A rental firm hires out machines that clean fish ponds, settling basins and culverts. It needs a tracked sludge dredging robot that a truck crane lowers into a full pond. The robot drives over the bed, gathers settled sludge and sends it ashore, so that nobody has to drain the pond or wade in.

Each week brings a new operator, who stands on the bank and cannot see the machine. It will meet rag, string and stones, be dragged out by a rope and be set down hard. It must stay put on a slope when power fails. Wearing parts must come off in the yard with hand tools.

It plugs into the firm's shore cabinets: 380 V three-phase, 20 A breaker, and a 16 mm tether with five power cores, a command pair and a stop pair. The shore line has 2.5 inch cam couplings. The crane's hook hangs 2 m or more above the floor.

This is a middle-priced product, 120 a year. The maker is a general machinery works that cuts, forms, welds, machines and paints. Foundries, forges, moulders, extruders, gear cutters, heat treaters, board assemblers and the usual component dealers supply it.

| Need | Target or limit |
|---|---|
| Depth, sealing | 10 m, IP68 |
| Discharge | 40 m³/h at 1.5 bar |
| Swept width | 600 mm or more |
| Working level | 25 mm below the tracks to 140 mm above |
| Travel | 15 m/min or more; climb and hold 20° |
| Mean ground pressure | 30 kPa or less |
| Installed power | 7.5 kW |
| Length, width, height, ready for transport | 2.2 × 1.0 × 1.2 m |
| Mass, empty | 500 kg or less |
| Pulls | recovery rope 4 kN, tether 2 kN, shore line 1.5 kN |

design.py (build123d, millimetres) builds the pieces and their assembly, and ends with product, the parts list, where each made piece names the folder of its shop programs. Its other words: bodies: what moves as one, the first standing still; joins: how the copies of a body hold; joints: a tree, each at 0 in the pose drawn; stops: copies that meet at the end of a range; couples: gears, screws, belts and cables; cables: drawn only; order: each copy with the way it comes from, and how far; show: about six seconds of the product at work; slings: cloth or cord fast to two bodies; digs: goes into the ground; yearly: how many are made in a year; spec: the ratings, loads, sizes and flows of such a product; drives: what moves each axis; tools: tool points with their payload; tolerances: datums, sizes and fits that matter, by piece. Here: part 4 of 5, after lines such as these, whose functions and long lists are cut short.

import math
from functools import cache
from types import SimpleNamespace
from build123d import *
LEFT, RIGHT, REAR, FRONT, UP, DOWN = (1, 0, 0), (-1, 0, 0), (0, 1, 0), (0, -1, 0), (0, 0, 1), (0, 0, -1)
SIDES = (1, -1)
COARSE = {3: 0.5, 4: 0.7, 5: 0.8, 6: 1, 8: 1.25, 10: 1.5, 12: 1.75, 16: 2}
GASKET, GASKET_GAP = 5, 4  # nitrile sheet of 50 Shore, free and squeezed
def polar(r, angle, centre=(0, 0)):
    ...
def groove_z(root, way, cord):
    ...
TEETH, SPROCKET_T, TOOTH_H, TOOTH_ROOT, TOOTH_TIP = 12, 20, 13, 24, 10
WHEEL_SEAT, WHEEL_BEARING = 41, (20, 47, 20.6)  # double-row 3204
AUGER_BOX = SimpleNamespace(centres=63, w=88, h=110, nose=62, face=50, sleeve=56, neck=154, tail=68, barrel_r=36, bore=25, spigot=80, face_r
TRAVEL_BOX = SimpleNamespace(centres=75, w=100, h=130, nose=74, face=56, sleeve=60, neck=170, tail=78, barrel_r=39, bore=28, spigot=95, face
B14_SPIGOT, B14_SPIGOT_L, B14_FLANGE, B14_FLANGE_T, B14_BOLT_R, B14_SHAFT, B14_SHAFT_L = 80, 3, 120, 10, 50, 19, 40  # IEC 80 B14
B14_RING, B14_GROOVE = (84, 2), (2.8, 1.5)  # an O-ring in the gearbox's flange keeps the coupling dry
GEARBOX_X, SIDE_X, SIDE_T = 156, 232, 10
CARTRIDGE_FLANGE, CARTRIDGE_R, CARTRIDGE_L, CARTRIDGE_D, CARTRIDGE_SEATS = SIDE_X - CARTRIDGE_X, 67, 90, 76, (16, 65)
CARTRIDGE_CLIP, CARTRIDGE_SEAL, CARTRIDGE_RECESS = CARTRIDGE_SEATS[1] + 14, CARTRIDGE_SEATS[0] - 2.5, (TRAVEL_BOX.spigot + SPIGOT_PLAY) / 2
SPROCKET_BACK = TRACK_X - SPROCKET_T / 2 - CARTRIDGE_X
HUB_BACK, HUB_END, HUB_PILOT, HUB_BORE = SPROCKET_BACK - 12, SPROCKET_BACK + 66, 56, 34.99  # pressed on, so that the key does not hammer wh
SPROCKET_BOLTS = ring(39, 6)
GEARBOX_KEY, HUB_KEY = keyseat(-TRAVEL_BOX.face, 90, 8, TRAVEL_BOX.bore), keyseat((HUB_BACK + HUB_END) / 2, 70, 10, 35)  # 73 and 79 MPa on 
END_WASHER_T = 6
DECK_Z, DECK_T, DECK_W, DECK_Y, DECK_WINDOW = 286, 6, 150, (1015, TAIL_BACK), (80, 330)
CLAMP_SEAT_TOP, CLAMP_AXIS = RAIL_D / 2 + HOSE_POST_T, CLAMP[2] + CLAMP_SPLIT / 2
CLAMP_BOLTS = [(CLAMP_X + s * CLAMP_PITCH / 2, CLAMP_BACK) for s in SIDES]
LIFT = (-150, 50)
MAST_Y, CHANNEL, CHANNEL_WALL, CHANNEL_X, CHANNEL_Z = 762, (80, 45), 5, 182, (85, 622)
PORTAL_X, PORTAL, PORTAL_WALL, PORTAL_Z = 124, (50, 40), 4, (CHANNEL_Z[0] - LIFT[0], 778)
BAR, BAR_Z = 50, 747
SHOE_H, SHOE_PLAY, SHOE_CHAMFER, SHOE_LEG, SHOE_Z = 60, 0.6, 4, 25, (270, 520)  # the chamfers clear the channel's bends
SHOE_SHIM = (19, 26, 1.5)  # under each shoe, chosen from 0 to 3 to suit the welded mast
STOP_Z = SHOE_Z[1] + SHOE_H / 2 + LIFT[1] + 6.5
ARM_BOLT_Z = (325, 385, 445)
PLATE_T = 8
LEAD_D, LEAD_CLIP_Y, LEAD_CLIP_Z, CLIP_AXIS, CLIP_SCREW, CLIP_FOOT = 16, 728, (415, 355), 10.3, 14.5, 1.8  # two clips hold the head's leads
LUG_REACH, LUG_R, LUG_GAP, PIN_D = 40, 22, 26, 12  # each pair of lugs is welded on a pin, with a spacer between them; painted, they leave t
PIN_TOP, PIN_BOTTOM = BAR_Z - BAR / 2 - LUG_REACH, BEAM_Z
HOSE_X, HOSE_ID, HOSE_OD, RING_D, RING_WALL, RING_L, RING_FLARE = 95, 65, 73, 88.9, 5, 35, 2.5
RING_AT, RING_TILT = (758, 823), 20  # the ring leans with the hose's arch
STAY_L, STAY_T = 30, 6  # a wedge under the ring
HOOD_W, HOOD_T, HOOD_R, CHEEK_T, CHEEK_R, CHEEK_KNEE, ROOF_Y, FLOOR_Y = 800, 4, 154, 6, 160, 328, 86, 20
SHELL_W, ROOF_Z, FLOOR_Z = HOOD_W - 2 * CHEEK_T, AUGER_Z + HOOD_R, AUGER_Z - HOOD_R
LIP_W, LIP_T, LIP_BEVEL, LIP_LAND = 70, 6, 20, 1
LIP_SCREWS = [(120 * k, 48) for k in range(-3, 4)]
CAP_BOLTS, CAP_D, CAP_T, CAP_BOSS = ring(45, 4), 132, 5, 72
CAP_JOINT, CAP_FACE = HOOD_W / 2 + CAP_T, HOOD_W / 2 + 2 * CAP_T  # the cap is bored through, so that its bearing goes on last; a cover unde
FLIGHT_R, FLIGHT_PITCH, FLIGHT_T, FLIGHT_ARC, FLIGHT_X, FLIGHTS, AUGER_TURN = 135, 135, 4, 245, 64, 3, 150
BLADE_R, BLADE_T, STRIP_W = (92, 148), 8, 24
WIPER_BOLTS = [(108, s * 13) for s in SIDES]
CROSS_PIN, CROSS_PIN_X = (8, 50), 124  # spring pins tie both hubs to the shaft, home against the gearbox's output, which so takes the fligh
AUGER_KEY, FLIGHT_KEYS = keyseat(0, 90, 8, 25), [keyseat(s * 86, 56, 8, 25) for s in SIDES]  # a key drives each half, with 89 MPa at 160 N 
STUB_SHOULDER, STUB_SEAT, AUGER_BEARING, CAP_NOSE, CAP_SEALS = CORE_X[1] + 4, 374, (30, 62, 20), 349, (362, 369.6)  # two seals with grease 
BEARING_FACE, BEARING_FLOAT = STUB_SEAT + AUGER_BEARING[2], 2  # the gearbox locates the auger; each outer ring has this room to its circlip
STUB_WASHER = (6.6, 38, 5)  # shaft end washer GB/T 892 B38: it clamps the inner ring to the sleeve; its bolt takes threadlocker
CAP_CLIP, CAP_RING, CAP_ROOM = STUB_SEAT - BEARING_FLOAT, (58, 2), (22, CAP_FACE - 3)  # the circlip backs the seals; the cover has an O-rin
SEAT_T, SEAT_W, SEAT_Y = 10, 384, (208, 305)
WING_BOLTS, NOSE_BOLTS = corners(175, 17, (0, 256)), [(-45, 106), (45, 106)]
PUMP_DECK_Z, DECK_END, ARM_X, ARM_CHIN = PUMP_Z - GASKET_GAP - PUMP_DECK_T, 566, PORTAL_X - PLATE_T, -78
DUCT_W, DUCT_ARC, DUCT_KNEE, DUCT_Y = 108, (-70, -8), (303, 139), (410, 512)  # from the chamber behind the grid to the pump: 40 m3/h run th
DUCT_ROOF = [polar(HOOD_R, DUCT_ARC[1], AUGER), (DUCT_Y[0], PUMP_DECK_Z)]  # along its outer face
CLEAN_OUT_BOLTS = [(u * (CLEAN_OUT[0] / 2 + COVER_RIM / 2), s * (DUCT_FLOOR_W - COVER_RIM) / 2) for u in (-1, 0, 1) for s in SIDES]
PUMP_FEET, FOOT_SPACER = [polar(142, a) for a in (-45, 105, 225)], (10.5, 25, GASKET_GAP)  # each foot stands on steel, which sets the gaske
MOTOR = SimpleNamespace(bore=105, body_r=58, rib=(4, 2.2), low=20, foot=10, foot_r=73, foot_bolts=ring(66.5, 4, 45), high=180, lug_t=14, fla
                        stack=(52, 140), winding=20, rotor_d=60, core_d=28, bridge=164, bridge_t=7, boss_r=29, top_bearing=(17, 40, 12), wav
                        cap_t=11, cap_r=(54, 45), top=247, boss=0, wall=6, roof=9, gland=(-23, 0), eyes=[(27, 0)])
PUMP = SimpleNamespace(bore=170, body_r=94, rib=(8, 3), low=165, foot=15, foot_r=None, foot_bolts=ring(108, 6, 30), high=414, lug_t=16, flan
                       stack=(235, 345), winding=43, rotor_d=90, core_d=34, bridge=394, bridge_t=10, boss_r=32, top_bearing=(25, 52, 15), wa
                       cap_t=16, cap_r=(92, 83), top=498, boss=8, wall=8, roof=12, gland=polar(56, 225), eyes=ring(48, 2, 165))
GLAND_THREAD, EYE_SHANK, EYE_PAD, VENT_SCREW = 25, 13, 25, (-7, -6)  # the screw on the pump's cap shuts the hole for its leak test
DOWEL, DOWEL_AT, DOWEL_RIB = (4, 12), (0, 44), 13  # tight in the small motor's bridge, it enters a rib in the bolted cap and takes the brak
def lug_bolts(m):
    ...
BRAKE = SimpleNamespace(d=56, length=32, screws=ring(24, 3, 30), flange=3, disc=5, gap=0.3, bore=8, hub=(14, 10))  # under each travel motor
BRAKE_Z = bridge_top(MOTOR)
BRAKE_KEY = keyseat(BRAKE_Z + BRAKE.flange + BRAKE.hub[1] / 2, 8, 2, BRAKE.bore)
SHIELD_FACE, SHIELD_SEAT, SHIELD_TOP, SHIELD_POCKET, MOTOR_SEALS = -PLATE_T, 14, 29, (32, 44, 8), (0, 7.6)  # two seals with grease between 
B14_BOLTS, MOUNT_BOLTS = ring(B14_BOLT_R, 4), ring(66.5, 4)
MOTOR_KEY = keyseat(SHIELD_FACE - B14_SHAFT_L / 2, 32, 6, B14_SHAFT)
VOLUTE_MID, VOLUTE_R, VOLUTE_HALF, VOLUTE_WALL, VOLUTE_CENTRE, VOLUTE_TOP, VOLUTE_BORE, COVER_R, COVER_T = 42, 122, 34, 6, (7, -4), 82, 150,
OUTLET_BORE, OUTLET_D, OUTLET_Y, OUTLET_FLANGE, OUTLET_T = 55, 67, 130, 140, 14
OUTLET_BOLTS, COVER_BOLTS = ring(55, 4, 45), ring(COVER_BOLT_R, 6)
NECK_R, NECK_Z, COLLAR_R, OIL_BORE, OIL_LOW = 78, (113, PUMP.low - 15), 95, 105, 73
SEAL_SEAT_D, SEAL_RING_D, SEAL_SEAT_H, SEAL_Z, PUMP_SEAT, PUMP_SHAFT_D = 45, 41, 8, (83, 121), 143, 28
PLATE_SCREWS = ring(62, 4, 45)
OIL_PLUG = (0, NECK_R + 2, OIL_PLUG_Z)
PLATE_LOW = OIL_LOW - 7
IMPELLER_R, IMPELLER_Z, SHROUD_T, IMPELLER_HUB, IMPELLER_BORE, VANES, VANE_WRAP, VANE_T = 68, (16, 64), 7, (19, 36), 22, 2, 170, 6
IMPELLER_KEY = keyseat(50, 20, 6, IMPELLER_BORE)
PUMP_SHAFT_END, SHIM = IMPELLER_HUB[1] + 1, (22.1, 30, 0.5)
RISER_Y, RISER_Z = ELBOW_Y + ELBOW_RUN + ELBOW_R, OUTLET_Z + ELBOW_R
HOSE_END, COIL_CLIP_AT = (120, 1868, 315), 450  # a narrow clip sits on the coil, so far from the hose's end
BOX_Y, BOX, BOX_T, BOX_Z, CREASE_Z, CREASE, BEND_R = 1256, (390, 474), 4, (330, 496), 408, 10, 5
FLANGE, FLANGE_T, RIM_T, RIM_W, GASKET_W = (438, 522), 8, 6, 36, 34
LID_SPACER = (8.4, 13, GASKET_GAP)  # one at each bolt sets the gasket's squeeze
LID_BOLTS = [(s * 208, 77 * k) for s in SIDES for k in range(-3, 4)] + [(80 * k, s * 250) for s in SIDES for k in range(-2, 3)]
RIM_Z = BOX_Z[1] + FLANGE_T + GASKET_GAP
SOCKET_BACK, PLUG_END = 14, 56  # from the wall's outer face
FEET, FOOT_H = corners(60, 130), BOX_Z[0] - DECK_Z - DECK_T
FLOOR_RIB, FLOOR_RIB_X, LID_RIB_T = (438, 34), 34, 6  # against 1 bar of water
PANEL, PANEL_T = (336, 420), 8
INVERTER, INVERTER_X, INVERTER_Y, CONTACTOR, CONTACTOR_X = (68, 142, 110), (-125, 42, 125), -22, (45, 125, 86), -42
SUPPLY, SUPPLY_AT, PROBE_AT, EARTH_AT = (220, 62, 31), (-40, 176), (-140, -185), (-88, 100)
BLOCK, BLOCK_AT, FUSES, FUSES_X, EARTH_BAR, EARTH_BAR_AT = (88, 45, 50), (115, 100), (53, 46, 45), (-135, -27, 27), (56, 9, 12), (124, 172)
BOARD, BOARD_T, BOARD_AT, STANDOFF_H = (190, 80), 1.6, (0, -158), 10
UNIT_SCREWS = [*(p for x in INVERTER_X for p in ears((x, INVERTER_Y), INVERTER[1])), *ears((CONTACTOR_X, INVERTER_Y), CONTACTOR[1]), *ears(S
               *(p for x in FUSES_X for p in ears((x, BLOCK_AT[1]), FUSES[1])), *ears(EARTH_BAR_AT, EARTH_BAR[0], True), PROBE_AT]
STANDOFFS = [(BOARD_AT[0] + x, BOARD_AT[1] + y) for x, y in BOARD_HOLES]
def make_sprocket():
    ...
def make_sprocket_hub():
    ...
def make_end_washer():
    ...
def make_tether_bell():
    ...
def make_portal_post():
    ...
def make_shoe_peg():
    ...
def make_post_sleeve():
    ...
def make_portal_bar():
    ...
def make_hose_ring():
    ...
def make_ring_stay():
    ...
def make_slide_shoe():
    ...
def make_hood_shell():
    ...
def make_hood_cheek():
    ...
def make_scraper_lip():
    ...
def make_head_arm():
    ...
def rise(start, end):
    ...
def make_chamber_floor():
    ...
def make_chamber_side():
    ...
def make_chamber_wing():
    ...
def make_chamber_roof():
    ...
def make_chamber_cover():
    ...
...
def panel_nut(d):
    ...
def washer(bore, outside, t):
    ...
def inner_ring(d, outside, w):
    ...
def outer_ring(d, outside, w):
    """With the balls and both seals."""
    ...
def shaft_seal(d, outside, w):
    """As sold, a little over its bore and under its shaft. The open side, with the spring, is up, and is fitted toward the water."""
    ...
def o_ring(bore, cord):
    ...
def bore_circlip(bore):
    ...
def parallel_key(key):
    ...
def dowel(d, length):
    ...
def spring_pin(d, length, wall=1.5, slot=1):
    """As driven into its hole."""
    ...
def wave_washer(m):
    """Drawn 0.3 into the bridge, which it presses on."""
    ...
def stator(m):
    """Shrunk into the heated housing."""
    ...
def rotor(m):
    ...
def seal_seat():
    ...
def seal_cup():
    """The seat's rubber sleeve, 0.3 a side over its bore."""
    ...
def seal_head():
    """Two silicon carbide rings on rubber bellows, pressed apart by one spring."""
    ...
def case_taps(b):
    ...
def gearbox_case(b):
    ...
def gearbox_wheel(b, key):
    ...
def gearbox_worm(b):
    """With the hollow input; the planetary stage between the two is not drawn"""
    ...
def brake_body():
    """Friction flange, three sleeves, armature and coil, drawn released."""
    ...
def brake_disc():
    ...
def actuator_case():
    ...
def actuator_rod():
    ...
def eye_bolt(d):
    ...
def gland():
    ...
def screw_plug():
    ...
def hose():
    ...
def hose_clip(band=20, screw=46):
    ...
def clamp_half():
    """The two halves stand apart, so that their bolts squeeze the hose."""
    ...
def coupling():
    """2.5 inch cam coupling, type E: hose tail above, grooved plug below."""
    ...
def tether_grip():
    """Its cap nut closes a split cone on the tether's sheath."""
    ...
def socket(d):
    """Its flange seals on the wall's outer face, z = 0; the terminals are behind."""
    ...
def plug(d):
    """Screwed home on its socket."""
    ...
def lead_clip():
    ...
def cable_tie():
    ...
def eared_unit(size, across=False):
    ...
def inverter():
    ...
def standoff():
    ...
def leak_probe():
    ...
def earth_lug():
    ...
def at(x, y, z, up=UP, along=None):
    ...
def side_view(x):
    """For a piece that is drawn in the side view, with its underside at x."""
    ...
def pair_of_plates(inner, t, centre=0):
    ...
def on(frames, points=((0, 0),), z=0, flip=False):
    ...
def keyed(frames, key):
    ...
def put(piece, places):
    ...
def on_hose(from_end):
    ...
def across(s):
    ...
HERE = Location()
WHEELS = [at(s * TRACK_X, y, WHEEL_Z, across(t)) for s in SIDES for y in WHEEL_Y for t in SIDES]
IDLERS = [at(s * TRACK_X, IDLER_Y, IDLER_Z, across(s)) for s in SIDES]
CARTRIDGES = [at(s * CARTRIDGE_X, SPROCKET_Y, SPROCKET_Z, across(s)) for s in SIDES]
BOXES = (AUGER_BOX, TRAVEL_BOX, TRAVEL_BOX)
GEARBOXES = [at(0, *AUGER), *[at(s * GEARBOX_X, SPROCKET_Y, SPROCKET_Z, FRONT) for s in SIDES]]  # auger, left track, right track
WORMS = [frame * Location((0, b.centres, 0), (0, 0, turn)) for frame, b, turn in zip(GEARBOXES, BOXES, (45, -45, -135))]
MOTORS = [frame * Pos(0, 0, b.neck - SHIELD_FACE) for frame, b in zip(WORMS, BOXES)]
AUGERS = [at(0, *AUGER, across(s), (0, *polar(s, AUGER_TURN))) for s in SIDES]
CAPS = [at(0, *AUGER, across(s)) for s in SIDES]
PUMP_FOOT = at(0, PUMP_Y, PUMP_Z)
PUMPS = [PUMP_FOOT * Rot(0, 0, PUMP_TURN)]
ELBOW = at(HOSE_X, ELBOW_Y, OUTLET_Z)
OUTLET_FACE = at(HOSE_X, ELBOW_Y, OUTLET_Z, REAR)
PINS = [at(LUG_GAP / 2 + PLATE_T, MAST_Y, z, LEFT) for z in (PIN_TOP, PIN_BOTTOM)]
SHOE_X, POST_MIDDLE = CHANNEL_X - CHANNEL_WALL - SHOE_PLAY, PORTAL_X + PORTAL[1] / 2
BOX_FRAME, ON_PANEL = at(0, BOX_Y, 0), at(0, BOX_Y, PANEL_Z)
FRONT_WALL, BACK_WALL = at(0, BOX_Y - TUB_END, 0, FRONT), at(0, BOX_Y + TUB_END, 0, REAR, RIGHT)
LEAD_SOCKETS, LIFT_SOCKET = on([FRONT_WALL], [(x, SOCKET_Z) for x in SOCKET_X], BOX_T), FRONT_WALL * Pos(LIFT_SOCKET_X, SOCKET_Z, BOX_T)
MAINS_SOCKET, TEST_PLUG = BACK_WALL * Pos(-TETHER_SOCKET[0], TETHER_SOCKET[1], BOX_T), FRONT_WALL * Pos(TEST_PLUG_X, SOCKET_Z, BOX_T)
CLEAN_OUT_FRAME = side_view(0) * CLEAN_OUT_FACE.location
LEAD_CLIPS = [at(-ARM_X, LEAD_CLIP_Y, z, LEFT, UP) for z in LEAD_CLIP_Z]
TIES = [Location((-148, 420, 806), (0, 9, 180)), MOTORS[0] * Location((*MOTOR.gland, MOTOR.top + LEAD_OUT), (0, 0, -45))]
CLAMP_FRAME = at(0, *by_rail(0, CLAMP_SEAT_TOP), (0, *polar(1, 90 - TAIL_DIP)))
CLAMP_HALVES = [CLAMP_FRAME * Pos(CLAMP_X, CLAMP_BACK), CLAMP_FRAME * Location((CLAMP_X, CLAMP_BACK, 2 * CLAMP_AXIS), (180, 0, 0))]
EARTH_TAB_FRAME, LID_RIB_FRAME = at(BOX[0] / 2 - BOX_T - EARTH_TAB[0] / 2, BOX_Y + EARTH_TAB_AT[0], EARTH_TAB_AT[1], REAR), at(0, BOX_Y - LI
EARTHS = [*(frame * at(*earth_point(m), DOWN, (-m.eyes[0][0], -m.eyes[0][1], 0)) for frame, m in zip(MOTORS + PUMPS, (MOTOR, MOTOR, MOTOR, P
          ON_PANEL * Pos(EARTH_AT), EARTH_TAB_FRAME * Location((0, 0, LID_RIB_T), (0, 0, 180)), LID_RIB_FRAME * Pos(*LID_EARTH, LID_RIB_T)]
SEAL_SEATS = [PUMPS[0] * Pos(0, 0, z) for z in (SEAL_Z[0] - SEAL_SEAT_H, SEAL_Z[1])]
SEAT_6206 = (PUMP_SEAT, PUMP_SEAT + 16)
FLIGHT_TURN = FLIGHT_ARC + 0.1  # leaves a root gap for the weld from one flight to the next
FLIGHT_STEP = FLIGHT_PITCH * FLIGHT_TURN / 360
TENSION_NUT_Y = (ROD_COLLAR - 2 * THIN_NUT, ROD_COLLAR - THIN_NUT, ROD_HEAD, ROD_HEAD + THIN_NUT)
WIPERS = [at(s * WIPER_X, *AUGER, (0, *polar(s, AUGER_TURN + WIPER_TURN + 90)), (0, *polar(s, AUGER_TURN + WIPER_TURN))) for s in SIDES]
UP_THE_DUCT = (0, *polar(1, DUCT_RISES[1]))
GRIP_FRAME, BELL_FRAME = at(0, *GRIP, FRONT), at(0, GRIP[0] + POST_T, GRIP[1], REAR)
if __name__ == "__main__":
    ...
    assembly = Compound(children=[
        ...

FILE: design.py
        *put(shaft_seal(45, 62, 8), on(CARTRIDGES, z=CARTRIDGE_L - 8.4)),  # Sprocket seal
        *put(shaft_seal(35, 52, 7), on(CARTRIDGES, z=CARTRIDGE_SEAL, flip=True)),  # Cartridge seal
        *put(parallel_key(HUB_KEY), keyed(CARTRIDGES, HUB_KEY)),  # Hub key
        *put(make_sprocket_hub(), CARTRIDGES),  # Sprocket hub
        *put(make_sprocket(), on(CARTRIDGES, z=SPROCKET_BACK)),  # Sprocket
        *put(hex_bolt(10, 30), on(CARTRIDGES, SPROCKET_BOLTS, SPROCKET_BACK + SPROCKET_T)),  # Sprocket bolt
        *put(make_end_washer(), on(CARTRIDGES, z=HUB_END)),  # End washer
        *put(hex_bolt(12, 30), on(CARTRIDGES, z=HUB_END + END_WASHER_T)),  # End bolt
        *put(cap_screw(8, 45), on(CARTRIDGES, TRAVEL_BOX.bolts, CARTRIDGE_FLANGE + SIDE_T)),  # Cartridge screw
        *put(gearbox_case(AUGER_BOX), GEARBOXES[:1]),  # Auger gearbox case
        *put(gearbox_wheel(AUGER_BOX, AUGER_KEY), AUGERS[:1]),  # Auger gearbox wheel
        *put(gearbox_worm(AUGER_BOX), WORMS[:1]),  # Auger gearbox worm
        *put(gearbox_case(TRAVEL_BOX), GEARBOXES[1:]),  # Travel gearbox case
        *put(gearbox_wheel(TRAVEL_BOX, GEARBOX_KEY), on(CARTRIDGES, z=-TRAVEL_BOX.face)),  # Travel gearbox wheel
        *put(gearbox_worm(TRAVEL_BOX), WORMS[1:]),  # Travel gearbox worm
        *put(o_ring(*B14_RING), on(MOTORS, z=SHIELD_FACE - B14_GROOVE[1] / 2)),  # Flange O-ring
        *put(parallel_key(GEARBOX_KEY), keyed(AUGERS[:1], AUGER_KEY) + keyed(CARTRIDGES, GEARBOX_KEY)),  # Gearbox key
        *put(make_motor_housing(), MOTORS),  # Motor housing
        *put(make_motor_shield(), MOTORS),  # Motor shield
        *put(make_motor_bridge(), MOTORS),  # Motor bridge
        *put(dowel(*DOWEL), on(MOTORS, [DOWEL_AT], MOTOR.bridge)),  # Bridge dowel
        *put(make_motor_cap(), MOTORS),  # Motor cap
        *put(make_motor_shaft(), MOTORS),  # Motor shaft
        *put(stator(MOTOR), MOTORS),  # Motor stator
        *put(rotor(MOTOR), MOTORS),  # Motor rotor
        *put(inner_ring(25, 52, 15), on(MOTORS, z=SHIELD_SEAT)),  # Motor drive bearing inner
        *put(outer_ring(25, 52, 15), on(MOTORS, z=SHIELD_SEAT)),  # Motor drive bearing outer
        *put(inner_ring(*MOTOR.top_bearing), on(MOTORS, z=MOTOR.bridge)),  # Motor top bearing inner
        *put(outer_ring(*MOTOR.top_bearing), on(MOTORS, z=MOTOR.bridge)),  # Motor top bearing outer
        *put(wave_washer(MOTOR), on(MOTORS, z=MOTOR.bridge + MOTOR.top_bearing[2])),  # Motor wave washer
        *put(shaft_seal(25, 40, 7), [f * Location((0, 0, z), (180, 0, 0)) for f in MOTORS for z in MOTOR_SEALS]),  # Motor seal
        *put(o_ring(100, 2.5), [f * Pos(0, 0, z) for f in MOTORS for z in (groove_z(MOTOR.low, 1, 2.5), groove_z(MOTOR.high, -1, 2.5))]),  # Motor O-ring
        *put(parallel_key(MOTOR_KEY), keyed(MOTORS, MOTOR_KEY)),  # Motor key
        *put(parallel_key(BRAKE_KEY), keyed(MOTORS[1:], BRAKE_KEY)),  # Brake key
        *put(brake_body(), on(MOTORS[1:], z=BRAKE_Z)),  # Brake body
        *put(brake_disc(), on(MOTORS[1:], z=BRAKE_Z)),  # Brake disc
        *put(cap_screw(3, 40), on(MOTORS[1:], BRAKE.screws, BRAKE_Z + BRAKE.length)),  # Brake screw
        *put(cap_screw(6, 25), on(MOTORS, MOTOR.foot_bolts, MOTOR.low + MOTOR.foot)),  # Motor foot screw
        *put(hex_bolt(6, 25), on(MOTORS, lug_bolts(MOTOR), MOTOR.high + MOTOR.cap_t)),  # Motor cap bolt
        *put(eye_bolt(6), [f * Location((*MOTOR.eyes[0], MOTOR.top), (0, 0, 20)) for f in MOTORS]),  # Motor eye
        *put(cap_screw(6, 20), on(MOTORS[:1], MOUNT_BOLTS, -PLATE_T, flip=True)),  # Mount screw
        *put(cap_screw(6, 20), on(MOTORS[:1], B14_BOLTS, SHIELD_FACE - B14_FLANGE_T, flip=True)),  # Auger motor bolt
        *put(cap_screw(6, 20), on(MOTORS[1:], B14_BOLTS, SHIELD_FACE - B14_FLANGE_T, flip=True)),  # Travel motor bolt
        *put(make_portal_post(), [Location((s * POST_MIDDLE, MAST_Y, 0), (0, 0, -90 * s)) for s in SIDES]),  # Portal post
        *put(make_portal_bar(), [at(0, MAST_Y, BAR_Z, LEFT)]),  # Portal bar
        *put(make_hose_ring(), on([at(HOSE_X, *RING_AT, (0, *polar(1, RING_TILT)))], z=-RING_L / 2)),  # Hose ring
        *put(make_ring_stay(), [side_view(HOSE_X - STAY_T / 2)]),  # Ring stay
        *put(make_slide_shoe(), [at(s * SHOE_X, MAST_Y, z, across(-s), UP) for s in SIDES for z in SHOE_Z]),  # Slide shoe
        *put(make_shoe_peg(), [at(s * PORTAL_X, MAST_Y, z, across(s)) for s in SIDES for z in SHOE_Z]),  # Shoe peg
        *put(washer(*SHOE_SHIM), [at(s * (PORTAL_X + PORTAL[1]), MAST_Y, z, across(s)) for s in SIDES for z in SHOE_Z]),  # Shoe shim
        *put(make_post_sleeve(), [at(s * PORTAL_X, MAST_Y, z, across(s)) for s in SIDES for z in ARM_BOLT_Z]),  # Post sleeve
        *put(cap_screw(8, 16), [at(s * CHANNEL_X, MAST_Y, STOP_Z, across(s)) for s in SIDES]),  # Stop screw
        *put(lock_nut(8), [at(s * (CHANNEL_X - CHANNEL_WALL), MAST_Y, STOP_Z, across(-s)) for s in SIDES]),  # Stop nut
        *put(hex_bolt(10, 65), [at(s * (PORTAL_X + PORTAL[1]), MAST_Y, z, across(s)) for s in SIDES for z in ARM_BOLT_Z]),  # Arm bolt
        *put(lock_nut(10), [at(s * ARM_X, MAST_Y, z, across(-s)) for s in SIDES for z in ARM_BOLT_Z]),  # Arm nut
        *put(actuator_case(), [at(0, MAST_Y, PIN_TOP)]),  # Lift actuator tube
        *put(actuator_rod(), [at(0, MAST_Y, PIN_BOTTOM, DOWN)]),  # Lift actuator rod
        *put(hex_bolt(PIN_D, 60), PINS),  # Actuator bolt
        *put(lock_nut(PIN_D), on(PINS, z=-LUG_GAP - 2 * PLATE_T, flip=True)),  # Actuator nut
        *put(make_hood_shell(), [side_view(0)]),  # Hood shell

        *put(make_hood_cheek(), pair_of_plates(SHELL_W / 2, CHEEK_T)),  # Hood cheek
        *put(make_head_arm(), pair_of_plates(ARM_X, PLATE_T)),  # Head arm
        *put(lead_clip(), LEAD_CLIPS),  # Lead clip
        *put(cap_screw(5, 8), on(LEAD_CLIPS, [(CLIP_SCREW, 0)], CLIP_FOOT)),  # Lead clip screw
        *put(cable_tie(), TIES),  # Cable tie
        *put(make_chamber_floor(), [side_view(0)]),  # Chamber floor
        *put(make_chamber_side(), pair_of_plates(DUCT_W / 2, HOOD_T)),  # Chamber side
        *put(make_chamber_wing(), [at(s * (ARM_X + DUCT_W / 2 + HOOD_T) / 2, *DUCT_ROOF[0], UP_THE_DUCT) for s in SIDES]),  # Chamber wing
        *put(make_chamber_roof(), [at(0, *DUCT_ROOF[0], (0, *polar(1, rise(*DUCT_ROOF) - 90)), (0, *polar(1, rise(*DUCT_ROOF))))]),  # Chamber roof
        *put(make_chamber_cover(), [CLEAN_OUT_FRAME]),  # Chamber cover
        *put(hex_bolt(6, 10), on([CLEAN_OUT_FRAME], CLEAN_OUT_BOLTS, HOOD_T)),  # Cover bolt
        *put(make_pump_deck(), [at(0, 0, PUMP_DECK_Z)]),  # Pump deck
        *put(make_motor_seat(), [at(0, 0, ROOF_Z - SEAT_T)]),  # Motor seat
        *put(make_motor_plate(), [at(0, 0, ROOF_Z)]),  # Motor plate
        *put(hex_bolt(10, 20), on([HERE], WING_BOLTS, ROOF_Z + PLATE_T)),  # Wing bolt
        *put(hex_bolt(10, 25), on([HERE], NOSE_BOLTS, ROOF_Z + PLATE_T)),  # Roof bolt
        *put(lock_nut(10), on([HERE], NOSE_BOLTS, ROOF_Z - HOOD_T, flip=True)),  # Roof nut
        *put(make_scraper_lip(), [at(0, 0, FLOOR_Z - LIP_T)]),  # Scraper lip
        *put(button_screw(8, 10), on([HERE], LIP_SCREWS, FLOOR_Z + HOOD_T)),  # Lip screw
        *put(make_auger_shaft(), AUGERS[:1]),  # Auger shaft
        *put(make_core_tube(), AUGERS),  # Core tube
        *put(parallel_key(FLIGHT_KEYS[0]), [keyed(AUGERS[:1], key)[0] for key in FLIGHT_KEYS]),  # Auger key
        *put(make_auger_hub(), [AUGERS[0], AUGERS[1] * Rot(0, 0, 180)]),  # Auger hub
        *put(make_auger_stub(), AUGERS),  # Auger stub
        *put(make_auger_sleeve(), AUGERS),  # Auger sleeve
        *put(make_left_flight(), [AUGERS[0] * Location((0, 0, FLIGHT_X + k * FLIGHT_STEP), (0, 0, k * FLIGHT_TURN)) for k in range(FLIGHTS)]),  # Left flight
        *put(make_right_flight(), [AUGERS[1] * Location((0, 0, FLIGHT_X + k * FLIGHT_STEP), (0, 0, -k * FLIGHT_TURN)) for k in range(FLIGHTS)]),  # Right flight
        *put(spring_pin(*CROSS_PIN), [f * at(0, 0, CROSS_PIN_X, REAR) for f in AUGERS]),  # Cross pin
        *put(make_wiper_paddle(), WIPERS),  # Wiper paddle
        *put(make_wiper_blade(), on(WIPERS, z=PLATE_T)),  # Wiper blade
        *put(make_wiper_strip(), on(WIPERS, z=PLATE_T + BLADE_T)),  # Wiper strip
        *put(hex_bolt(6, 20), on(WIPERS, WIPER_BOLTS, PLATE_T + BLADE_T + HOOD_T)),  # Wiper bolt
        *put(make_bearing_cap(), CAPS),  # Bearing cap
        *put(inner_ring(*AUGER_BEARING), on(CAPS, z=STUB_SEAT)),  # Auger bearing inner
        *put(outer_ring(*AUGER_BEARING), on(CAPS, z=STUB_SEAT)),  # Auger bearing outer
        *put(bore_circlip(62), on(CAPS, z=CAP_CLIP - 2)),  # Cap circlip
        *put(shaft_seal(40, 62, 7), [f * Location((0, 0, z), (180, 0, 0)) for f in CAPS for z in CAP_SEALS]),  # Auger seal
        *put(washer(*STUB_WASHER), on(AUGERS, z=BEARING_FACE)),  # Stub washer
        *put(hex_bolt(6, 20), on(AUGERS, z=BEARING_FACE + STUB_WASHER[2])),  # Stub bolt
        *put(make_cap_cover(), CAPS),  # Cap cover
        *put(o_ring(*CAP_RING), on(CAPS, z=groove_z(CAP_JOINT, -1, CAP_RING[1]))),  # Cap O-ring
        *put(cap_screw(8, 16), on(CAPS, CAP_BOLTS, CAP_FACE)),  # Cap screw
        *put(make_inlet_gasket(), on([PUMP_FOOT], z=-GASKET_GAP / 2)),  # Inlet gasket
        *put(washer(*FOOT_SPACER), on([PUMP_FOOT], PUMP_FEET, -GASKET_GAP)),  # Foot spacer
        *put(make_volute(), [PUMP_FOOT]),  # Volute
        *put(hex_bolt(10, 60), on([PUMP_FOOT], PUMP_FEET, VOLUTE_MID)),  # Pump foot bolt
        *put(make_oil_chamber(), PUMPS),  # Oil chamber
        *put(make_seal_plate(), PUMPS),  # Seal plate
        *put(make_impeller(), PUMPS),  # Impeller
        *put(make_pump_shaft(), PUMPS),  # Pump shaft
        *put(make_pump_housing(), PUMPS),  # Pump housing
        *put(make_pump_bridge(), PUMPS),  # Pump bridge
        *put(make_pump_cap(), PUMPS),  # Pump cap
        *put(stator(PUMP), PUMPS),  # Pump stator
        *put(rotor(PUMP), PUMPS),  # Pump rotor
        *put(inner_ring(30, 62, 16), [PUMPS[0] * Pos(0, 0, z) for z in SEAT_6206]),  # Pump lower bearing inner
        *put(outer_ring(30, 62, 16), [PUMPS[0] * Pos(0, 0, z) for z in SEAT_6206]),  # Pump lower bearing outer
        *put(inner_ring(*PUMP.top_bearing), on(PUMPS, z=PUMP.bridge)),  # Pump top bearing inner
        *put(outer_ring(*PUMP.top_bearing), on(PUMPS, z=PUMP.bridge)),  # Pump top bearing outer
        *put(wave_washer(PUMP), on(PUMPS, z=PUMP.bridge + PUMP.top_bearing[2])),  # Pump wave washer
        *put(seal_seat(), SEAL_SEATS),  # Face seal seat
        *put(seal_cup(), SEAL_SEATS),  # Face seal cup
        *put(seal_head(), PUMPS),  # Face seal head
        *put(o_ring(164, 3), [PUMPS[0] * Pos(0, 0, z) for z in (groove_z(PUMP.low, 1, 3), groove_z(PUMP.high, -1, 3))]),  # Pump O-ring
        *put(o_ring(144, 3), on(PUMPS, z=groove_z(VOLUTE_TOP, -1, 3))),  # Volute O-ring
        *put(o_ring(100, 2.5), on(PUMPS, z=groove_z(OIL_LOW, 1, 2.5))),  # Seal plate O-ring
        *put(countersunk_screw(6, 16), on(PUMPS, PLATE_SCREWS, PLATE_LOW + 0.08, flip=True)),  # Seal plate screw
        *put(parallel_key(IMPELLER_KEY), keyed(PUMPS, IMPELLER_KEY)),  # Impeller key
        *put(washer(*SHIM), on(PUMPS, z=IMPELLER_Z[1])),  # Impeller shim
        *put(washer(10.5, 28, 4), on(PUMPS, z=IMPELLER_HUB[1], flip=True)),  # Impeller washer
        *put(hex_bolt(10, 20), on(PUMPS, z=IMPELLER_HUB[1] - 4, flip=True)),  # Impeller bolt
        *put(cap_screw(8, 20), on(PUMPS, COVER_BOLTS, VOLUTE_TOP + COVER_T)),  # Volute bolt
        *put(cap_screw(8, 30), on(PUMPS, PUMP.foot_bolts, PUMP.low + PUMP.foot)),  # Pump housing bolt
        *put(hex_bolt(8, 40), on(PUMPS, lug_bolts(PUMP), PUMP.high + PUMP.cap_t)),  # Pump cap bolt
        *put(nut(8), on(PUMPS, lug_bolts(PUMP), PUMP.high - PUMP.lug_t, flip=True)),  # Pump cap nut
        *put(eye_bolt(8), [PUMPS[0] * Location((*p, PUMP.top), (0, 0, turn)) for p, turn in zip(PUMP.eyes, (35, 105))]),  # Pump eye
        *put(hex_bolt(8, 10), on(PUMPS, [VENT_SCREW], PUMP.top)),  # Vent screw
        *put(screw_plug(), [PUMPS[0] * at(*OIL_PLUG, REAR), TEST_PLUG]),  # Screw plug
        *put(make_outlet_gasket(), on([OUTLET_FACE], z=-GASKET_GAP / 2)),  # Outlet gasket
        *put(make_elbow(), [ELBOW]),  # Elbow
        *put(cap_screw(10, 30), on([OUTLET_FACE], OUTLET_BOLTS, OUTLET_T)),  # Outlet bolt
        *put(hose(), [HERE]),  # Discharge hose
        *put(hose_clip(), [Location((HOSE_X, RISER_Y, RISER_Z + 19), (0, 0, 160)), Location((*HOSE_END[:2], HOSE_END[2] + 18), (0, 0, 20))]),  # Hose clip
        *put(hose_clip(9, 22), [on_hose(COIL_CLIP_AT) * Rot(0, 0, 50)]),  # Coil clip
        *put(coupling(), [Pos(HOSE_END)]),  # Hose coupling
        *put(clamp_half(), CLAMP_HALVES),  # Hose clamp
        *put(hex_bolt(8, 100), on([CLAMP_FRAME], CLAMP_BOLTS, 2 * CLAMP_AXIS)),  # Clamp bolt
        *put(make_box_tub(), [at(0, BOX_Y, 0, FRONT)]),  # Box tub
        *put(make_box_front(), [FRONT_WALL]),  # Box front
        *put(make_box_back(), [BACK_WALL]),  # Box back
        *put(make_box_flange(), on([BOX_FRAME], z=BOX_Z[1])),  # Box flange
        *put(make_floor_rib(), [at(x, BOX_Y, BOX_Z[0], LEFT) for x in (FLOOR_RIB_X, -FLOOR_RIB_X - PLATE_T)]),  # Floor rib
        *put(make_earth_tab(), [EARTH_TAB_FRAME]),  # Earth tab
        *put(make_box_foot(), on([BOX_FRAME], FEET, DECK_Z + DECK_T)),  # Box foot
        *put(hex_bolt(10, 20), on([BOX_FRAME], FEET, DECK_Z, flip=True)),  # Box bolt
        *put(make_lid_gasket(), on([BOX_FRAME], z=RIM_Z - GASKET_GAP / 2)),  # Lid gasket
        *put(washer(*LID_SPACER), on([BOX_FRAME], LID_BOLTS, RIM_Z - GASKET_GAP)),  # Lid spacer
        *put(make_lid_rim(), on([BOX_FRAME], z=RIM_Z)),  # Lid rim
        *put(make_lid(), on([BOX_FRAME], z=LID_Z)),  # Lid
        *put(make_lid_rib(), [LID_RIB_FRAME]),  # Lid rib
        *put(hex_bolt(8, 20), on([BOX_FRAME], LID_BOLTS, RIM_Z + RIM_T)),  # Lid bolt
        *put(gland(), on(MOTORS, [MOTOR.gland], MOTOR.top) + on(PUMPS, [PUMP.gland], PUMP.top)),  # Cable gland
        *put(socket(25), LEAD_SOCKETS),  # Lead socket
        *put(plug(25), LEAD_SOCKETS),  # Lead plug
        *put(panel_nut(25), on(LEAD_SOCKETS, z=-BOX_T, flip=True)),  # Gland nut
        *put(panel_nut(16), on([LIFT_SOCKET, TEST_PLUG], z=-BOX_T, flip=True)),  # Small gland nut
        *put(socket(16), [LIFT_SOCKET]),  # Lift socket
        *put(plug(16), [LIFT_SOCKET]),  # Lift plug
        *put(socket(32), [MAINS_SOCKET]),  # Tether connector
        *put(plug(32), [MAINS_SOCKET]),  # Tether plug
        *put(panel_nut(32), on([MAINS_SOCKET], z=-BOX_T, flip=True)),  # Connector nut
        *put(tether_grip(), [GRIP_FRAME]),  # Tether grip
        *put(make_tether_bell(), [BELL_FRAME]),  # Tether bell
        *put(make_panel(), on([ON_PANEL], z=-PANEL_T)),  # Panel
        *put(cap_screw(6, 16), on([ON_PANEL], FEET)),  # Panel screw
        *put(inverter(), on([ON_PANEL], [(x, INVERTER_Y) for x in INVERTER_X])),  # Inverter
        *put(eared_unit(CONTACTOR), on([ON_PANEL], [(CONTACTOR_X, INVERTER_Y)])),  # Pump contactor
        *put(eared_unit(SUPPLY, True), on([ON_PANEL], [SUPPLY_AT])),  # Power supply
        *put(eared_unit(BLOCK), on([ON_PANEL], [BLOCK_AT])),  # Terminal strip
        *put(eared_unit(FUSES), on([ON_PANEL], [(x, BLOCK_AT[1]) for x in FUSES_X])),  # Branch fuses
        *put(eared_unit(EARTH_BAR, True), on([ON_PANEL], [EARTH_BAR_AT])),  # Earth bar
        *put(leak_probe(), on([ON_PANEL], [PROBE_AT])),  # Leak probe
        *put(earth_lug(), EARTHS),  # Earth lug
        *put(cap_screw(4, 8), on(EARTHS, z=LUG_PALM)),  # Earth screw
        *put(cap_screw(4, 10), on([ON_PANEL], UNIT_SCREWS, 4)),  # Unit screw
        *put(standoff(), on([ON_PANEL], STANDOFFS)),  # Standoff
        *put(make_control_board(), on([ON_PANEL], [BOARD_AT], STANDOFF_H)),  # Control board
        *put(button_screw(3, 6), on([ON_PANEL], STANDOFFS, STANDOFF_H + BOARD_T)),  # Board screw
    ])


# ---- The product
STEEL, IRON, BLACK, YELLOW, BLUE, NAVY = "mild steel S235", "cast iron", "#141518 paint", "#f5c400 paint", "#0d5fd0 paint", "#1f3aa0 paint"


def made(material, finish, *names):
    return {name: {"folder": name.lower().replace(" ", "_"), "material": material, "finish": finish} for name in names}


def standard(what, *names, **more):
    return {name: {"bought": what, **more} for name in names}


def bought(what, material, finish, grams, *names, **more):
    return {name: {"bought": what, "material": material, "finish": finish, "grams": grams, **more} for name in names}


def bearing(name, what, grams=None, material="bearing steel 100Cr6"):
    if not grams:
        return standard(what, name + " inner", name + " outer")
    return {**bought(what, material, "bright steel", round(0.3 * grams), name + " inner"), **bought(what, material, "bright steel", round(0.7 * grams), name + " outer")}


def lip_seal(size, grams, *names):
    return bought(f"pressure shaft seal {size}, nbr, dust lip, stainless spring, 3 bar", "rubber", "black rubber", grams, *names)


def gearbox(name, b, grams):
    what = f"planetary and worm gearbox, {b.centres} centres, {b.ratio}:1, {b.torque} N m, IEC 80 B14 input with O-ring groove, hollow output {b.bore}, oil bath, double seals, IP68"
    taps = [thread(8, h["at"], tuple(a + h["tap_depth"] * w for a, w in zip(h["at"], h["along"]))) for h in case_taps(b)]
    return {**bought(what, IRON, NAVY, grams[0], name + " case", threads=taps), **bought(what, "phosphor bronze", "bronze", grams[1], name + " wheel"), **bought(what, "case-hardening steel 16MnCr5", "bright steel", grams[2], name + " worm")}


def connector(what, d, grams, socket_name, plug_name):
    what = f"submersible connector M{d}, {what}, IP68"
    return {**bought(f"bulkhead socket of a keyed {what}", "brass", "nickel-plated", grams[0], socket_name, threads=[stud(d, SOCKET_BACK, 1.5), thread(d, (0, 0, 4), (0, 0, 18), True, 1.5)]),
            **bought(f"cable plug of a keyed {what}", "PA6", "black plastic", grams[1], plug_name, threads=[thread(d, (0, 0, 7), (0, 0, 18), pitch=1.5)])}


def thread(d, start, end, male=False, pitch=None):
    return {"male": male, "d": d, "pitch": pitch or COARSE[d], "from": start, "to": end}


def stud(d, length, pitch=None):
    return thread(d, (0, 0, 0), (0, 0, -length), True, pitch)


def nos(name, *numbers):
    return [f"{name}-{n}" for n in numbers]


def lot(name, count, which=1):
    """The first, second, ... set of so many copies."""
    return nos(name, *range(count * (which - 1) + 1, count * which + 1))


def each(n, *names):
    return [f"{name}-{n}" for name in names]


def rings(name, n):
    return each(n, name + " inner", name + " outer")


def joined(how, first, *others):
    return [[first, other, how] for other in others]


def fit(copies, way=None, travel=60, **more):
    return {"put": [copies] if isinstance(copies, str) else list(copies), **({"from": tuple(way), "travel": travel} if way else {}), **more}


def group(name, *steps):
    return {"group": name, "steps": list(steps)}


def way(frame, local=UP):
    return tuple(round(v, 6) for v in (frame * Pos(local)).position - frame.position)


def spot(frame, x=0, y=0, z=0):
    return tuple(round(v, 3) for v in (frame * Pos(x, y, z)).position)


def hinge(name, base, frame, z=0):
    return {"name": name, "type": "hinge", "on": base, "moves": name, "at": spot(frame, z=z), "axis": LEFT if abs(way(frame)[0]) > 0.9 else way(frame)}


SIDE_NAMES = ("left", "right")
MOTOR_NAMES = ("auger motor", "left motor", "right motor")
WORM_COPIES, WHEEL_COPIES = ([f"Auger gearbox {part}-1", *lot(f"Travel gearbox {part}", 2)] for part in ("worm", "wheel"))
MOTOR_FIXED = ("Motor housing", "Motor shield", "Motor bridge", "Bridge dowel", "Motor cap", "Motor stator", "Motor drive bearing outer", "Motor top bearing outer", "Motor wave washer", "Flange O-ring", "Motor eye", "Cable gland", "Earth lug", "Earth screw")
MOTOR_TURNING = ("Motor shaft", "Motor rotor", "Motor drive bearing inner", "Motor top bearing inner", "Motor key")

bodies = {"chassis": ["Cross beam-1"]}
bodies["head"] = [
    *each(1, "Portal bar", "Hose ring", "Ring stay", "Lift actuator tube", "Actuator bolt", "Actuator nut", "Hood shell", "Chamber floor", "Chamber roof", "Chamber cover", "Pump deck", "Motor seat", "Motor plate", "Scraper lip", "Auger gearbox case", *MOTOR_FIXED),
    *each(1, "Inlet gasket", "Volute", "Oil chamber", "Seal plate", "Pump housing", "Pump bridge", "Pump cap", "Pump stator", "Pump top bearing outer", "Pump wave washer", "Volute O-ring", "Seal plate O-ring", "Screw plug"),
    *each(1, "Outlet gasket", "Elbow", "Hose clip", "Vent screw"), *each(4, "Cable gland", "Earth lug", "Earth screw"),
    *(c for name in ("Portal post", "Actuator lug", "Hood cheek", "Head arm", "Roof bolt", "Roof nut", "Bearing cap", "Cap cover", "Cap O-ring", "Auger bearing outer", "Cap circlip", "Motor seal", "Motor O-ring", "Pump lower bearing outer", "Face seal seat",
                     "Face seal cup", "Pump O-ring", "Pump eye", "Chamber side", "Chamber wing", "Lead clip", "Lead clip screw", "Cable tie") for c in lot(name, 2)),
    *(c for name in ("Slide shoe", "Shoe peg", "Shoe shim", "Wing bolt", "Motor foot screw", "Motor cap bolt", "Auger motor bolt", "Mount screw", "Seal plate screw", "Auger seal", "Outlet bolt") for c in lot(name, 4)),
    *(c for name in ("Post sleeve", "Arm bolt", "Arm nut", "Volute bolt", "Pump housing bolt", "Pump cap bolt", "Pump cap nut", "Cover bolt") for c in lot(name, 6)),
    *lot("Cap screw", 8), *lot("Lip screw", len(LIP_SCREWS)), *lot("Pump foot bolt", 3), *lot("Foot spacer", 3)]
bodies["auger"] = [*each(1, "Auger shaft", "Auger gearbox wheel", "Gearbox key"), *lot("Left flight", FLIGHTS), *lot("Right flight", FLIGHTS),
                   *(c for name in ("Core tube", "Auger hub", "Auger key", "Auger stub", "Auger sleeve", "Cross pin", "Wiper paddle", "Wiper blade", "Wiper strip", "Auger bearing inner", "Stub washer", "Stub bolt") for c in lot(name, 2)), *lot("Wiper bolt", 4)]
bodies["pump"] = [*each(1, "Pump shaft", "Pump rotor", "Pump top bearing inner", "Face seal head", "Impeller", "Impeller key", "Impeller shim", "Impeller washer", "Impeller bolt"), *lot("Pump lower bearing inner", 2)]
joints = [{"name": "lift", "type": "slide", "on": "chassis", "moves": "head", "at": (0, MAST_Y, sum(SHOE_Z) / 2), "axis": UP, "range": LIFT}, hinge("auger", "head", AUGERS[0]), hinge("pump", "head", PUMPS[0], PUMP_SEAT + 16)]
couples, joins = [], []
# Welds are MAG fillets, with 309L wire on the stainless stubs; the seams of box, lid and suction duct are continuous. Screws in tapped holes go in with medium threadlocker.

for n, side in enumerate(SIDE_NAMES, 1):
    bodies[f"{side} sprocket"] = [*each(n, "Sprocket shaft", "Sprocket sleeve", "Hub key", "Sprocket hub", "Sprocket", "End washer", "End bolt", "Travel gearbox wheel"), f"Gearbox key-{n + 1}",
                                  *lot("Sprocket bearing inner", 2, n), *lot("Sprocket bolt", 6, n)]
    bodies[f"{side} idler"] = [f"Idler-{n}", *lot("Idler bearing outer", 2, n), *lot("Idler seal", 2, n)]
    joints += [hinge(f"{side} sprocket", "chassis", CARTRIDGES[n - 1], CARTRIDGE_L / 2), hinge(f"{side} idler", "chassis", IDLERS[n - 1])]
    couples += [{"follows": f"{side} idler", "drive": f"{side} sprocket", "between": each(n, "Sprocket", "Idler"), "belt": f"Rubber track-{n}"}]
    joins += joined("weld", f"Track beam-{n}", *lot("Cross beam", 2), *lot("Axle block", 3, n), f"Tension lug-{n}") + joined("weld", f"Side plate-{n}", "Cross beam-2", "Tail beam-1")
    joins += joined("weld", f"Mast channel-{n}", "Cross beam-1", *each(n, "Mast foot", "Mast gusset", "Lifting lug")) + joined("weld", "Cross beam-1", f"Mast gusset-{n}", f"Actuator lug-{n + 2}")
    joins += [j for yoke in lot("Fork yoke", 2, n) for j in joined("weld", yoke, *lot("Fork plate", 2, n), f"Fork stem-{n}")] + joined("weld", f"Stem nut-{n}", *each(n, "Nut bar", "Fork stem"))
    joins += joined("weld", "Portal bar-1", *each(n, "Portal post", "Actuator lug"))
    joins += joined("weld", f"Portal post-{n}", *lot("Shoe peg", 2, n), *lot("Post sleeve", 3, n))  # each shoe is shut in between its peg and the channel
    joins += joined("weld", "Hood shell-1", *each(n, "Hood cheek", "Head arm")) + joined("weld", f"Head arm-{n}", "Pump deck-1", "Motor seat-1") + joined("weld", f"Chamber side-{n}", *each(1, "Chamber floor", "Chamber roof", "Pump deck"))
    joins += joined("weld", f"Core tube-{n}", *each(n, "Auger hub", "Auger stub"), *lot(f"{side.title()} flight", FLIGHTS)) + joined("weld", f"{side.title()} flight-2", *nos(f"{side.title()} flight", 1, 3))
    joins += joined("weld", f"Chamber wing-{n}", "Hood shell-1", "Chamber floor-1", *each(n, "Head arm", "Chamber side")) + joined("weld", f"Head arm-{n}", "Chamber floor-1")
    joins += joined("weld", f"Wiper paddle-{n}", f"Core tube-{n}", f"{side.title()} flight-1") + joined("press", f"Cross pin-{n}", f"Auger hub-{n}", "Auger shaft-1")
    joins += joined("glue", f"Idler axle-{n}", *lot("Idler sleeve", 2, n)) + joined("glue", f"Sprocket shaft-{n}", f"Sprocket sleeve-{n}") + joined("glue", f"Auger stub-{n}", f"Auger sleeve-{n}")  # anaerobic sealant, so that no water creeps under a sleeve
    joins += joined("press", f"Idler-{n}", *lot("Idler bearing outer", 2, n), *lot("Idler seal", 2, n))
    joins += joined("press", f"Cartridge-{n}", *each(n, "Sprocket seal", "Cartridge seal")) + joined("press", f"Sprocket shaft-{n}", *lot("Sprocket bearing inner", 2, n), f"Sprocket hub-{n}")
    joins += joined("press", f"Bearing cap-{n}", *lot("Auger seal", 2, n)) + joined("clamp", "Discharge hose-1", *each(n, "Hose clip", "Hose clamp"))
    joins += joined("press", f"Auger stub-{n}", f"Auger bearing inner-{n}") + joined("press", f"Cap cover-{n}", f"Cap O-ring-{n}")
    joins += joined("snap", f"Bearing cap-{n}", f"Cap circlip-{n}") + joined("snap", f"Cartridge-{n}", f"Cartridge circlip-{n}")
for n, frame in enumerate(WHEELS, 1):
    name, side = f"road wheel {n}", SIDE_NAMES[n > 6]
    bodies[name] = each(n, "Road wheel", "Wheel bearing outer", "Wheel bore circlip", "Wheel seal", "Wheel end cover")
    joints += [hinge(name, "chassis", frame, WHEEL_SEAT + 10)]
    couples += [{"follows": name, "drive": f"{side} sprocket", "between": [f"Sprocket-{1 + (n > 6)}", f"Road wheel-{n}"], "belt": f"Rubber track-{1 + (n > 6)}"}]
    joins += joined("press", f"Road wheel-{n}", *each(n, "Wheel bearing outer", "Wheel seal", "Wheel end cover")) + joined("snap", f"Road wheel-{n}", f"Wheel bore circlip-{n}") + joined("snap", f"Wheel axle-{(n + 1) // 2}", f"Axle circlip-{n}")
for n, (name, driven, box) in enumerate(zip(MOTOR_NAMES, ("auger", "left sprocket", "right sprocket"), BOXES), 1):
    bodies[name] = [*each(n, *MOTOR_TURNING), WORM_COPIES[n - 1], *(each(n - 1, "Brake disc", "Brake key") if box is TRAVEL_BOX else [])]
    joints += [hinge(name, "head" if n == 1 else "chassis", MOTORS[n - 1], SHIELD_TOP)]
    couples += [{"follows": name, "drive": driven, "ratio": box.ratio, "between": [WORM_COPIES[n - 1], WHEEL_COPIES[n - 1]], "unit": True}]
    joins += joined("press", f"Motor shaft-{n}", *each(n, "Motor rotor", "Motor drive bearing inner", "Motor top bearing inner")) + joined("press", f"Motor housing-{n}", f"Motor stator-{n}") + joined("press", f"Motor shield-{n}", *lot("Motor seal", 2, n), f"Motor O-ring-{2 * n - 1}")
    joins += joined("press", f"Motor cap-{n}", f"Motor O-ring-{2 * n}") + joined("press", f"Motor bridge-{n}", f"Bridge dowel-{n}")
joins += joined("weld", "Deck leg-1", "Cross beam-2", "Deck-1") + joined("weld", "Deck leg-2", "Tail beam-1", "Deck-1") + joined("weld", "Tether post-1", "Tail beam-1", "Deck-1", "Tail rail-1", "Grip plate-1")

joins += joined("weld", "Ring stay-1", "Portal bar-1", "Hose ring-1") + joined("weld", "Hose post-1", "Tail beam-1", "Tail rail-1") + joined("weld", "Clamp seat-1", "Hose post-1", "Tail rail-1") + joined("press", "Tail rail-1", "Rail plug-1")
joins += joined("weld", "Hood shell-1", "Chamber floor-1", "Chamber roof-1", "Pump deck-1") + joined("weld", "Pump deck-1", "Chamber floor-1", "Chamber roof-1") + joined("weld", "Lid-1", "Lid rim-1", "Lid rib-1") + joined("weld", "Lid rim-1", "Lid rib-1")
joins += joined("weld", "Box tub-1", "Box front-1", "Box back-1", "Box flange-1", "Earth tab-1", *lot("Box foot", 4), *lot("Floor rib", 2)) + joined("weld", "Box flange-1", "Box front-1", "Box back-1")
joins += joined("press", "Pump shaft-1", "Pump rotor-1", "Pump top bearing inner-1", *lot("Pump lower bearing inner", 2), "Face seal head-1") + joined("press", "Pump housing-1", "Pump stator-1")
joins += joined("press", "Seal plate-1", "Face seal cup-1") + joined("press", "Oil chamber-1", "Face seal cup-2") + joined("press", "Discharge hose-1", "Elbow-1", "Hose coupling-1") + joined("clamp", "Discharge hose-1", "Coil clip-1")
joins += joined("press", "Oil chamber-1", "Pump O-ring-1", "Volute O-ring-1") + joined("press", "Pump cap-1", "Pump O-ring-2") + joined("press", "Seal plate-1", "Seal plate O-ring-1")


def round_about(copies, frame, points, axial, aside=80):
    """Bolts that come in from the side and then go down their holes."""
    return [fit(c, path=[way(frame, (0, 0, axial)), way(frame, (*polar(aside, math.degrees(math.atan2(y, x))), 0))]) for c, (x, y) in zip(copies, points)]


def motor_steps(n):
    up, down, aside = (way(MOTORS[n - 1], local) for local in (UP, DOWN, LEFT))
    brake = [fit(f"Brake key-{n - 1}", aside, 20), fit(each(n - 1, "Brake body", "Brake disc"), up, 30), fit(lot("Brake screw", 3, n - 1), up, 45)] if n > 1 else []
    return group(
        MOTOR_NAMES[n - 1],
        fit(f"Motor shield-{n}"), fit(f"Motor O-ring-{2 * n - 1}", up, 20),
        group(f"rotor {n}", fit(f"Motor shaft-{n}"), fit(f"Motor rotor-{n}", up, 165), fit(rings("Motor drive bearing", n), down, 100), fit(rings("Motor top bearing", n), up, 45)), fit(f"@rotor {n}", up, 100),
        fit(f"Motor seal-{2 * n}", down, 70), fit(f"Motor seal-{2 * n - 1}", down, 70), fit(f"Motor key-{n}", aside, 20),
        group(f"stator {n}", fit(f"Motor housing-{n}"), fit(f"Motor stator-{n}", down, 160)), fit(f"@stator {n}", up, 190), *round_about(lot("Motor foot screw", 4, n), MOTORS[n - 1], MOTOR.foot_bolts, 28),
        fit(f"Motor wave washer-{n}", up, 30), group(f"bridge {n}", fit(f"Motor bridge-{n}"), fit(f"Bridge dowel-{n}", up, 20)), fit(f"@bridge {n}", up, 40), *brake,
        group(f"cap {n}", fit(f"Motor cap-{n}"), fit(f"Motor O-ring-{2 * n}", down, 20), fit(f"Cable gland-{n}", up, 20), fit(f"Motor eye-{n}", up, 20), fit(f"Earth lug-{n}", down, 70), fit(f"Earth screw-{n}", down, 70)),
        fit(f"@cap {n}", up, 55), fit(lot("Motor cap bolt", 4, n), up, 35))


def road_wheel_steps(n):
    out, back = way(WHEELS[n - 1]), way(WHEELS[n - 1], DOWN)
    return [group(f"wheel {n}", fit(f"Road wheel-{n}"), fit(rings("Wheel bearing", n), out, 40), fit(f"Wheel bore circlip-{n}", out, 20), fit(f"Wheel seal-{n}", back, 15)), fit(f"@wheel {n}", out, 45),
            fit(f"Axle circlip-{n}", out, 20), fit(f"Wheel end cover-{n}", out, 15)]


def track_steps(n):
    out, inward = across(SIDES[n - 1]), across(-SIDES[n - 1])
    a, b, nuts = 2 * n - 1, 2 * n, lot("Tension nut", len(TENSION_NUT_Y), n)
    return [
        group(f"idler {n}", fit(f"Idler axle-{n}"), fit(rings("Idler bearing", a), LEFT, 40), fit(f"Idler-{n}", RIGHT, 70), fit(rings("Idler bearing", b), RIGHT, 40), fit(f"Idler sleeve-{a}", LEFT, 20), fit(f"Idler sleeve-{b}", RIGHT, 20),
              fit(f"Idler seal-{a}", LEFT, 20), fit(f"Idler seal-{b}", RIGHT, 20)),
        group(f"stem tail {n}", fit(f"Stem nut-{n}"), fit(f"Nut bar-{n}", FRONT)),
        group(f"fork {n}", fit(f"Fork stem-{n}"), fit(lot("Fork yoke", 2, n), FRONT), fit(f"Fork plate-{a}", LEFT), fit(f"Fork plate-{b}", RIGHT), fit(f"@stem tail {n}", REAR, 150), fit(f"Tension rod-{n}", REAR, 45),
              *(fit(c, REAR, 55) for c in (*nuts[:2], f"Tension washer-{n}")), fit(f"@idler {n}", FRONT, 160), fit(f"Idler bolt-{a}", LEFT, 35), fit(f"Idler bolt-{b}", RIGHT, 35)),
        fit(f"@fork {n}", FRONT, 600), *(fit(c, REAR, 25) for c in nuts[2:]), fit(lot("Stem washer", 2, n), UP, 10), fit(lot("Stem bolt", 2, n), UP, 35),
        motor_steps(n + 1),
        group(f"drive {n}", fit(each(n, "Travel gearbox case", "Travel gearbox wheel", "Travel gearbox worm")), fit(f"Flange O-ring-{n + 1}", FRONT, 10), fit(f"@{MOTOR_NAMES[n]}", FRONT, 70),
              *round_about(lot("Travel motor bolt", 4, n), WORMS[n], B14_BOLTS, -22)),
        group(f"cartridge {n}", fit(f"Cartridge-{n}"), fit(f"Cartridge seal-{n}", inward, 20)),
        fit(f"@cartridge {n}", path=[(-72 * SIDES[n - 1], 0, 0), (0, 0, 300)]), fit(f"@drive {n}", path=[(-7 * SIDES[n - 1], 0, 0), (0, 0, 300)]), fit(lot("Cartridge screw", 6, n), out, 160),
        group(f"shaft {n}", fit(f"Sprocket shaft-{n}"), fit(rings("Sprocket bearing", a), inward, 150), fit(rings("Sprocket bearing", b), out, 110), fit(f"Gearbox key-{n + 1}", REAR, 20)), fit(f"@shaft {n}", out, 300),
        fit(f"Cartridge circlip-{n}", out, 120), fit(f"Sprocket sleeve-{n}", out, 120), fit(f"Sprocket seal-{n}", out, 120), fit(f"Hub key-{n}", REAR, 20),
        fit(f"Sprocket hub-{n}", out, 90), fit(f"Sprocket-{n}", out, 90), fit(lot("Sprocket bolt", 6, n), out, 40), fit(f"End washer-{n}", out, 20), fit(f"End bolt-{n}", out, 40),
        fit(f"Rubber track-{n}", in_place="wound")]  # it is endless, and is levered on with the idler drawn back


def auger_steps(n):
    out, inward, ahead = across(SIDES[n - 1]), across(-SIDES[n - 1]), way(WIPERS[n - 1])
    return [group(f"auger {n}", fit(f"Core tube-{n}"), fit(f"Auger hub-{n}", inward, 90), fit(f"Auger stub-{n}", out, 50), *(fit(c, out, 360) for c in lot(f"{SIDE_NAMES[n - 1].title()} flight", FLIGHTS)),
                  fit(f"Wiper paddle-{n}", inward), fit(f"Auger sleeve-{n}", out, 50), fit(f"Wiper blade-{n}", ahead, 20), fit(f"Wiper strip-{n}", ahead, 20), fit(lot("Wiper bolt", 2, n), ahead, 30)),
            fit(f"Auger key-{n}", way(AUGERS[0], LEFT), 20), fit(f"@auger {n}", out, 90), fit(f"Cross pin-{n}", way(AUGERS[n - 1], REAR), 70)]


def cap_steps(n):
    out, inward = across(SIDES[n - 1]), across(-SIDES[n - 1])
    return [group(f"end cap {n}", fit(f"Bearing cap-{n}"), fit(f"Cap circlip-{n}", inward, 30), fit(f"Auger seal-{2 * n}", inward, 25), fit(f"Auger seal-{2 * n - 1}", inward, 15)),
            fit(f"@end cap {n}", out, 55), fit(rings("Auger bearing", n), out, 40), fit(f"Stub washer-{n}", out, 20), fit(f"Stub bolt-{n}", out, 40),
            group(f"cap cover {n}", fit(f"Cap cover-{n}"), fit(f"Cap O-ring-{n}", inward, 15)), fit(f"@cap cover {n}", out, 20), fit(lot("Cap screw", 4, n), out, 35)]


chassis_steps = [
    fit("Cross beam-2"), fit("Side plate-1", LEFT, 80), fit("Side plate-2", RIGHT, 80), fit("Tail beam-1", DOWN), fit("Track beam-1", LEFT), fit("Track beam-2", RIGHT), fit("Cross beam-1", UP, 80),
    fit(lot("Axle block", 6), DOWN), fit(lot("Tension lug", 2), REAR), fit(lot("Mast channel", 2), FRONT), fit(lot("Mast foot", 2), DOWN), fit(lot("Mast gusset", 2), UP, 460), fit(lot("Actuator lug", 2, 2), FRONT),
    fit(lot("Deck leg", 2), UP), fit("Deck-1", UP), fit("Tether post-1", REAR), fit("Hose post-1", REAR), fit("Tail rail-1", RIGHT, 220), fit("Clamp seat-1", UP), fit("Grip plate-1", LEFT, 30), fit("Lifting lug-1", LEFT, 30), fit("Lifting lug-2", RIGHT, 30)]
pump_steps = group(
    "pump",
    fit("Oil chamber-1"), fit(each(2, "Face seal seat", "Face seal cup"), DOWN, 80), fit("Pump O-ring-1", UP, 20), fit("Volute O-ring-1", DOWN, 20),
    group("pump rotor", fit("Pump shaft-1"), fit("Pump rotor-1", UP, 190), fit(rings("Pump lower bearing", 2), DOWN, 150), fit(rings("Pump lower bearing", 1), DOWN, 130), fit(rings("Pump top bearing", 1), UP, 30)), fit("@pump rotor", UP, 150),
    group("pump stator", fit("Pump housing-1"), fit("Pump stator-1", DOWN, 240)), fit("@pump stator", UP, 260), *round_about(lot("Pump housing bolt", 6), PUMPS[0], PUMP.foot_bolts, 34), fit("Pump wave washer-1", UP, 30), fit("Pump bridge-1", UP, 40),
    group("pump cap", fit("Pump cap-1"), fit("Pump O-ring-2", DOWN, 20), fit("Cable gland-4", UP, 20), fit([*lot("Pump eye", 2), "Vent screw-1"], UP, 20), fit("Earth lug-4", DOWN, 80), fit("Earth screw-4", DOWN, 80)),
    fit("@pump cap", UP, 40), fit(lot("Pump cap bolt", 6), UP, 55), *round_about(lot("Pump cap nut", 6), PUMPS[0], lug_bolts(PUMP), -16),
    fit("Face seal head-1", DOWN, 100), group("seal plate", fit("Seal plate-1"), fit(each(1, "Face seal seat", "Face seal cup"), UP, 20), fit("Seal plate O-ring-1", UP, 20)), fit("@seal plate", DOWN, 60), fit(lot("Seal plate screw", 4), DOWN, 25),
    fit("Screw plug-1", way(PUMPS[0], REAR), 25), fit("Impeller shim-1", DOWN, 35), fit("Impeller key-1", way(PUMPS[0], LEFT), 20), fit("Impeller-1", DOWN, 40), fit("Impeller washer-1", DOWN, 30), fit("Impeller bolt-1", DOWN, 30),
    fit("Volute-1", DOWN, 80), *round_about(lot("Volute bolt", 6), PUMPS[0], COVER_BOLTS, 40), fit("Outlet gasket-1", REAR, 20), fit("Elbow-1", REAR, 20), *round_about(lot("Outlet bolt", 4), OUTLET_FACE, OUTLET_BOLTS, 31))
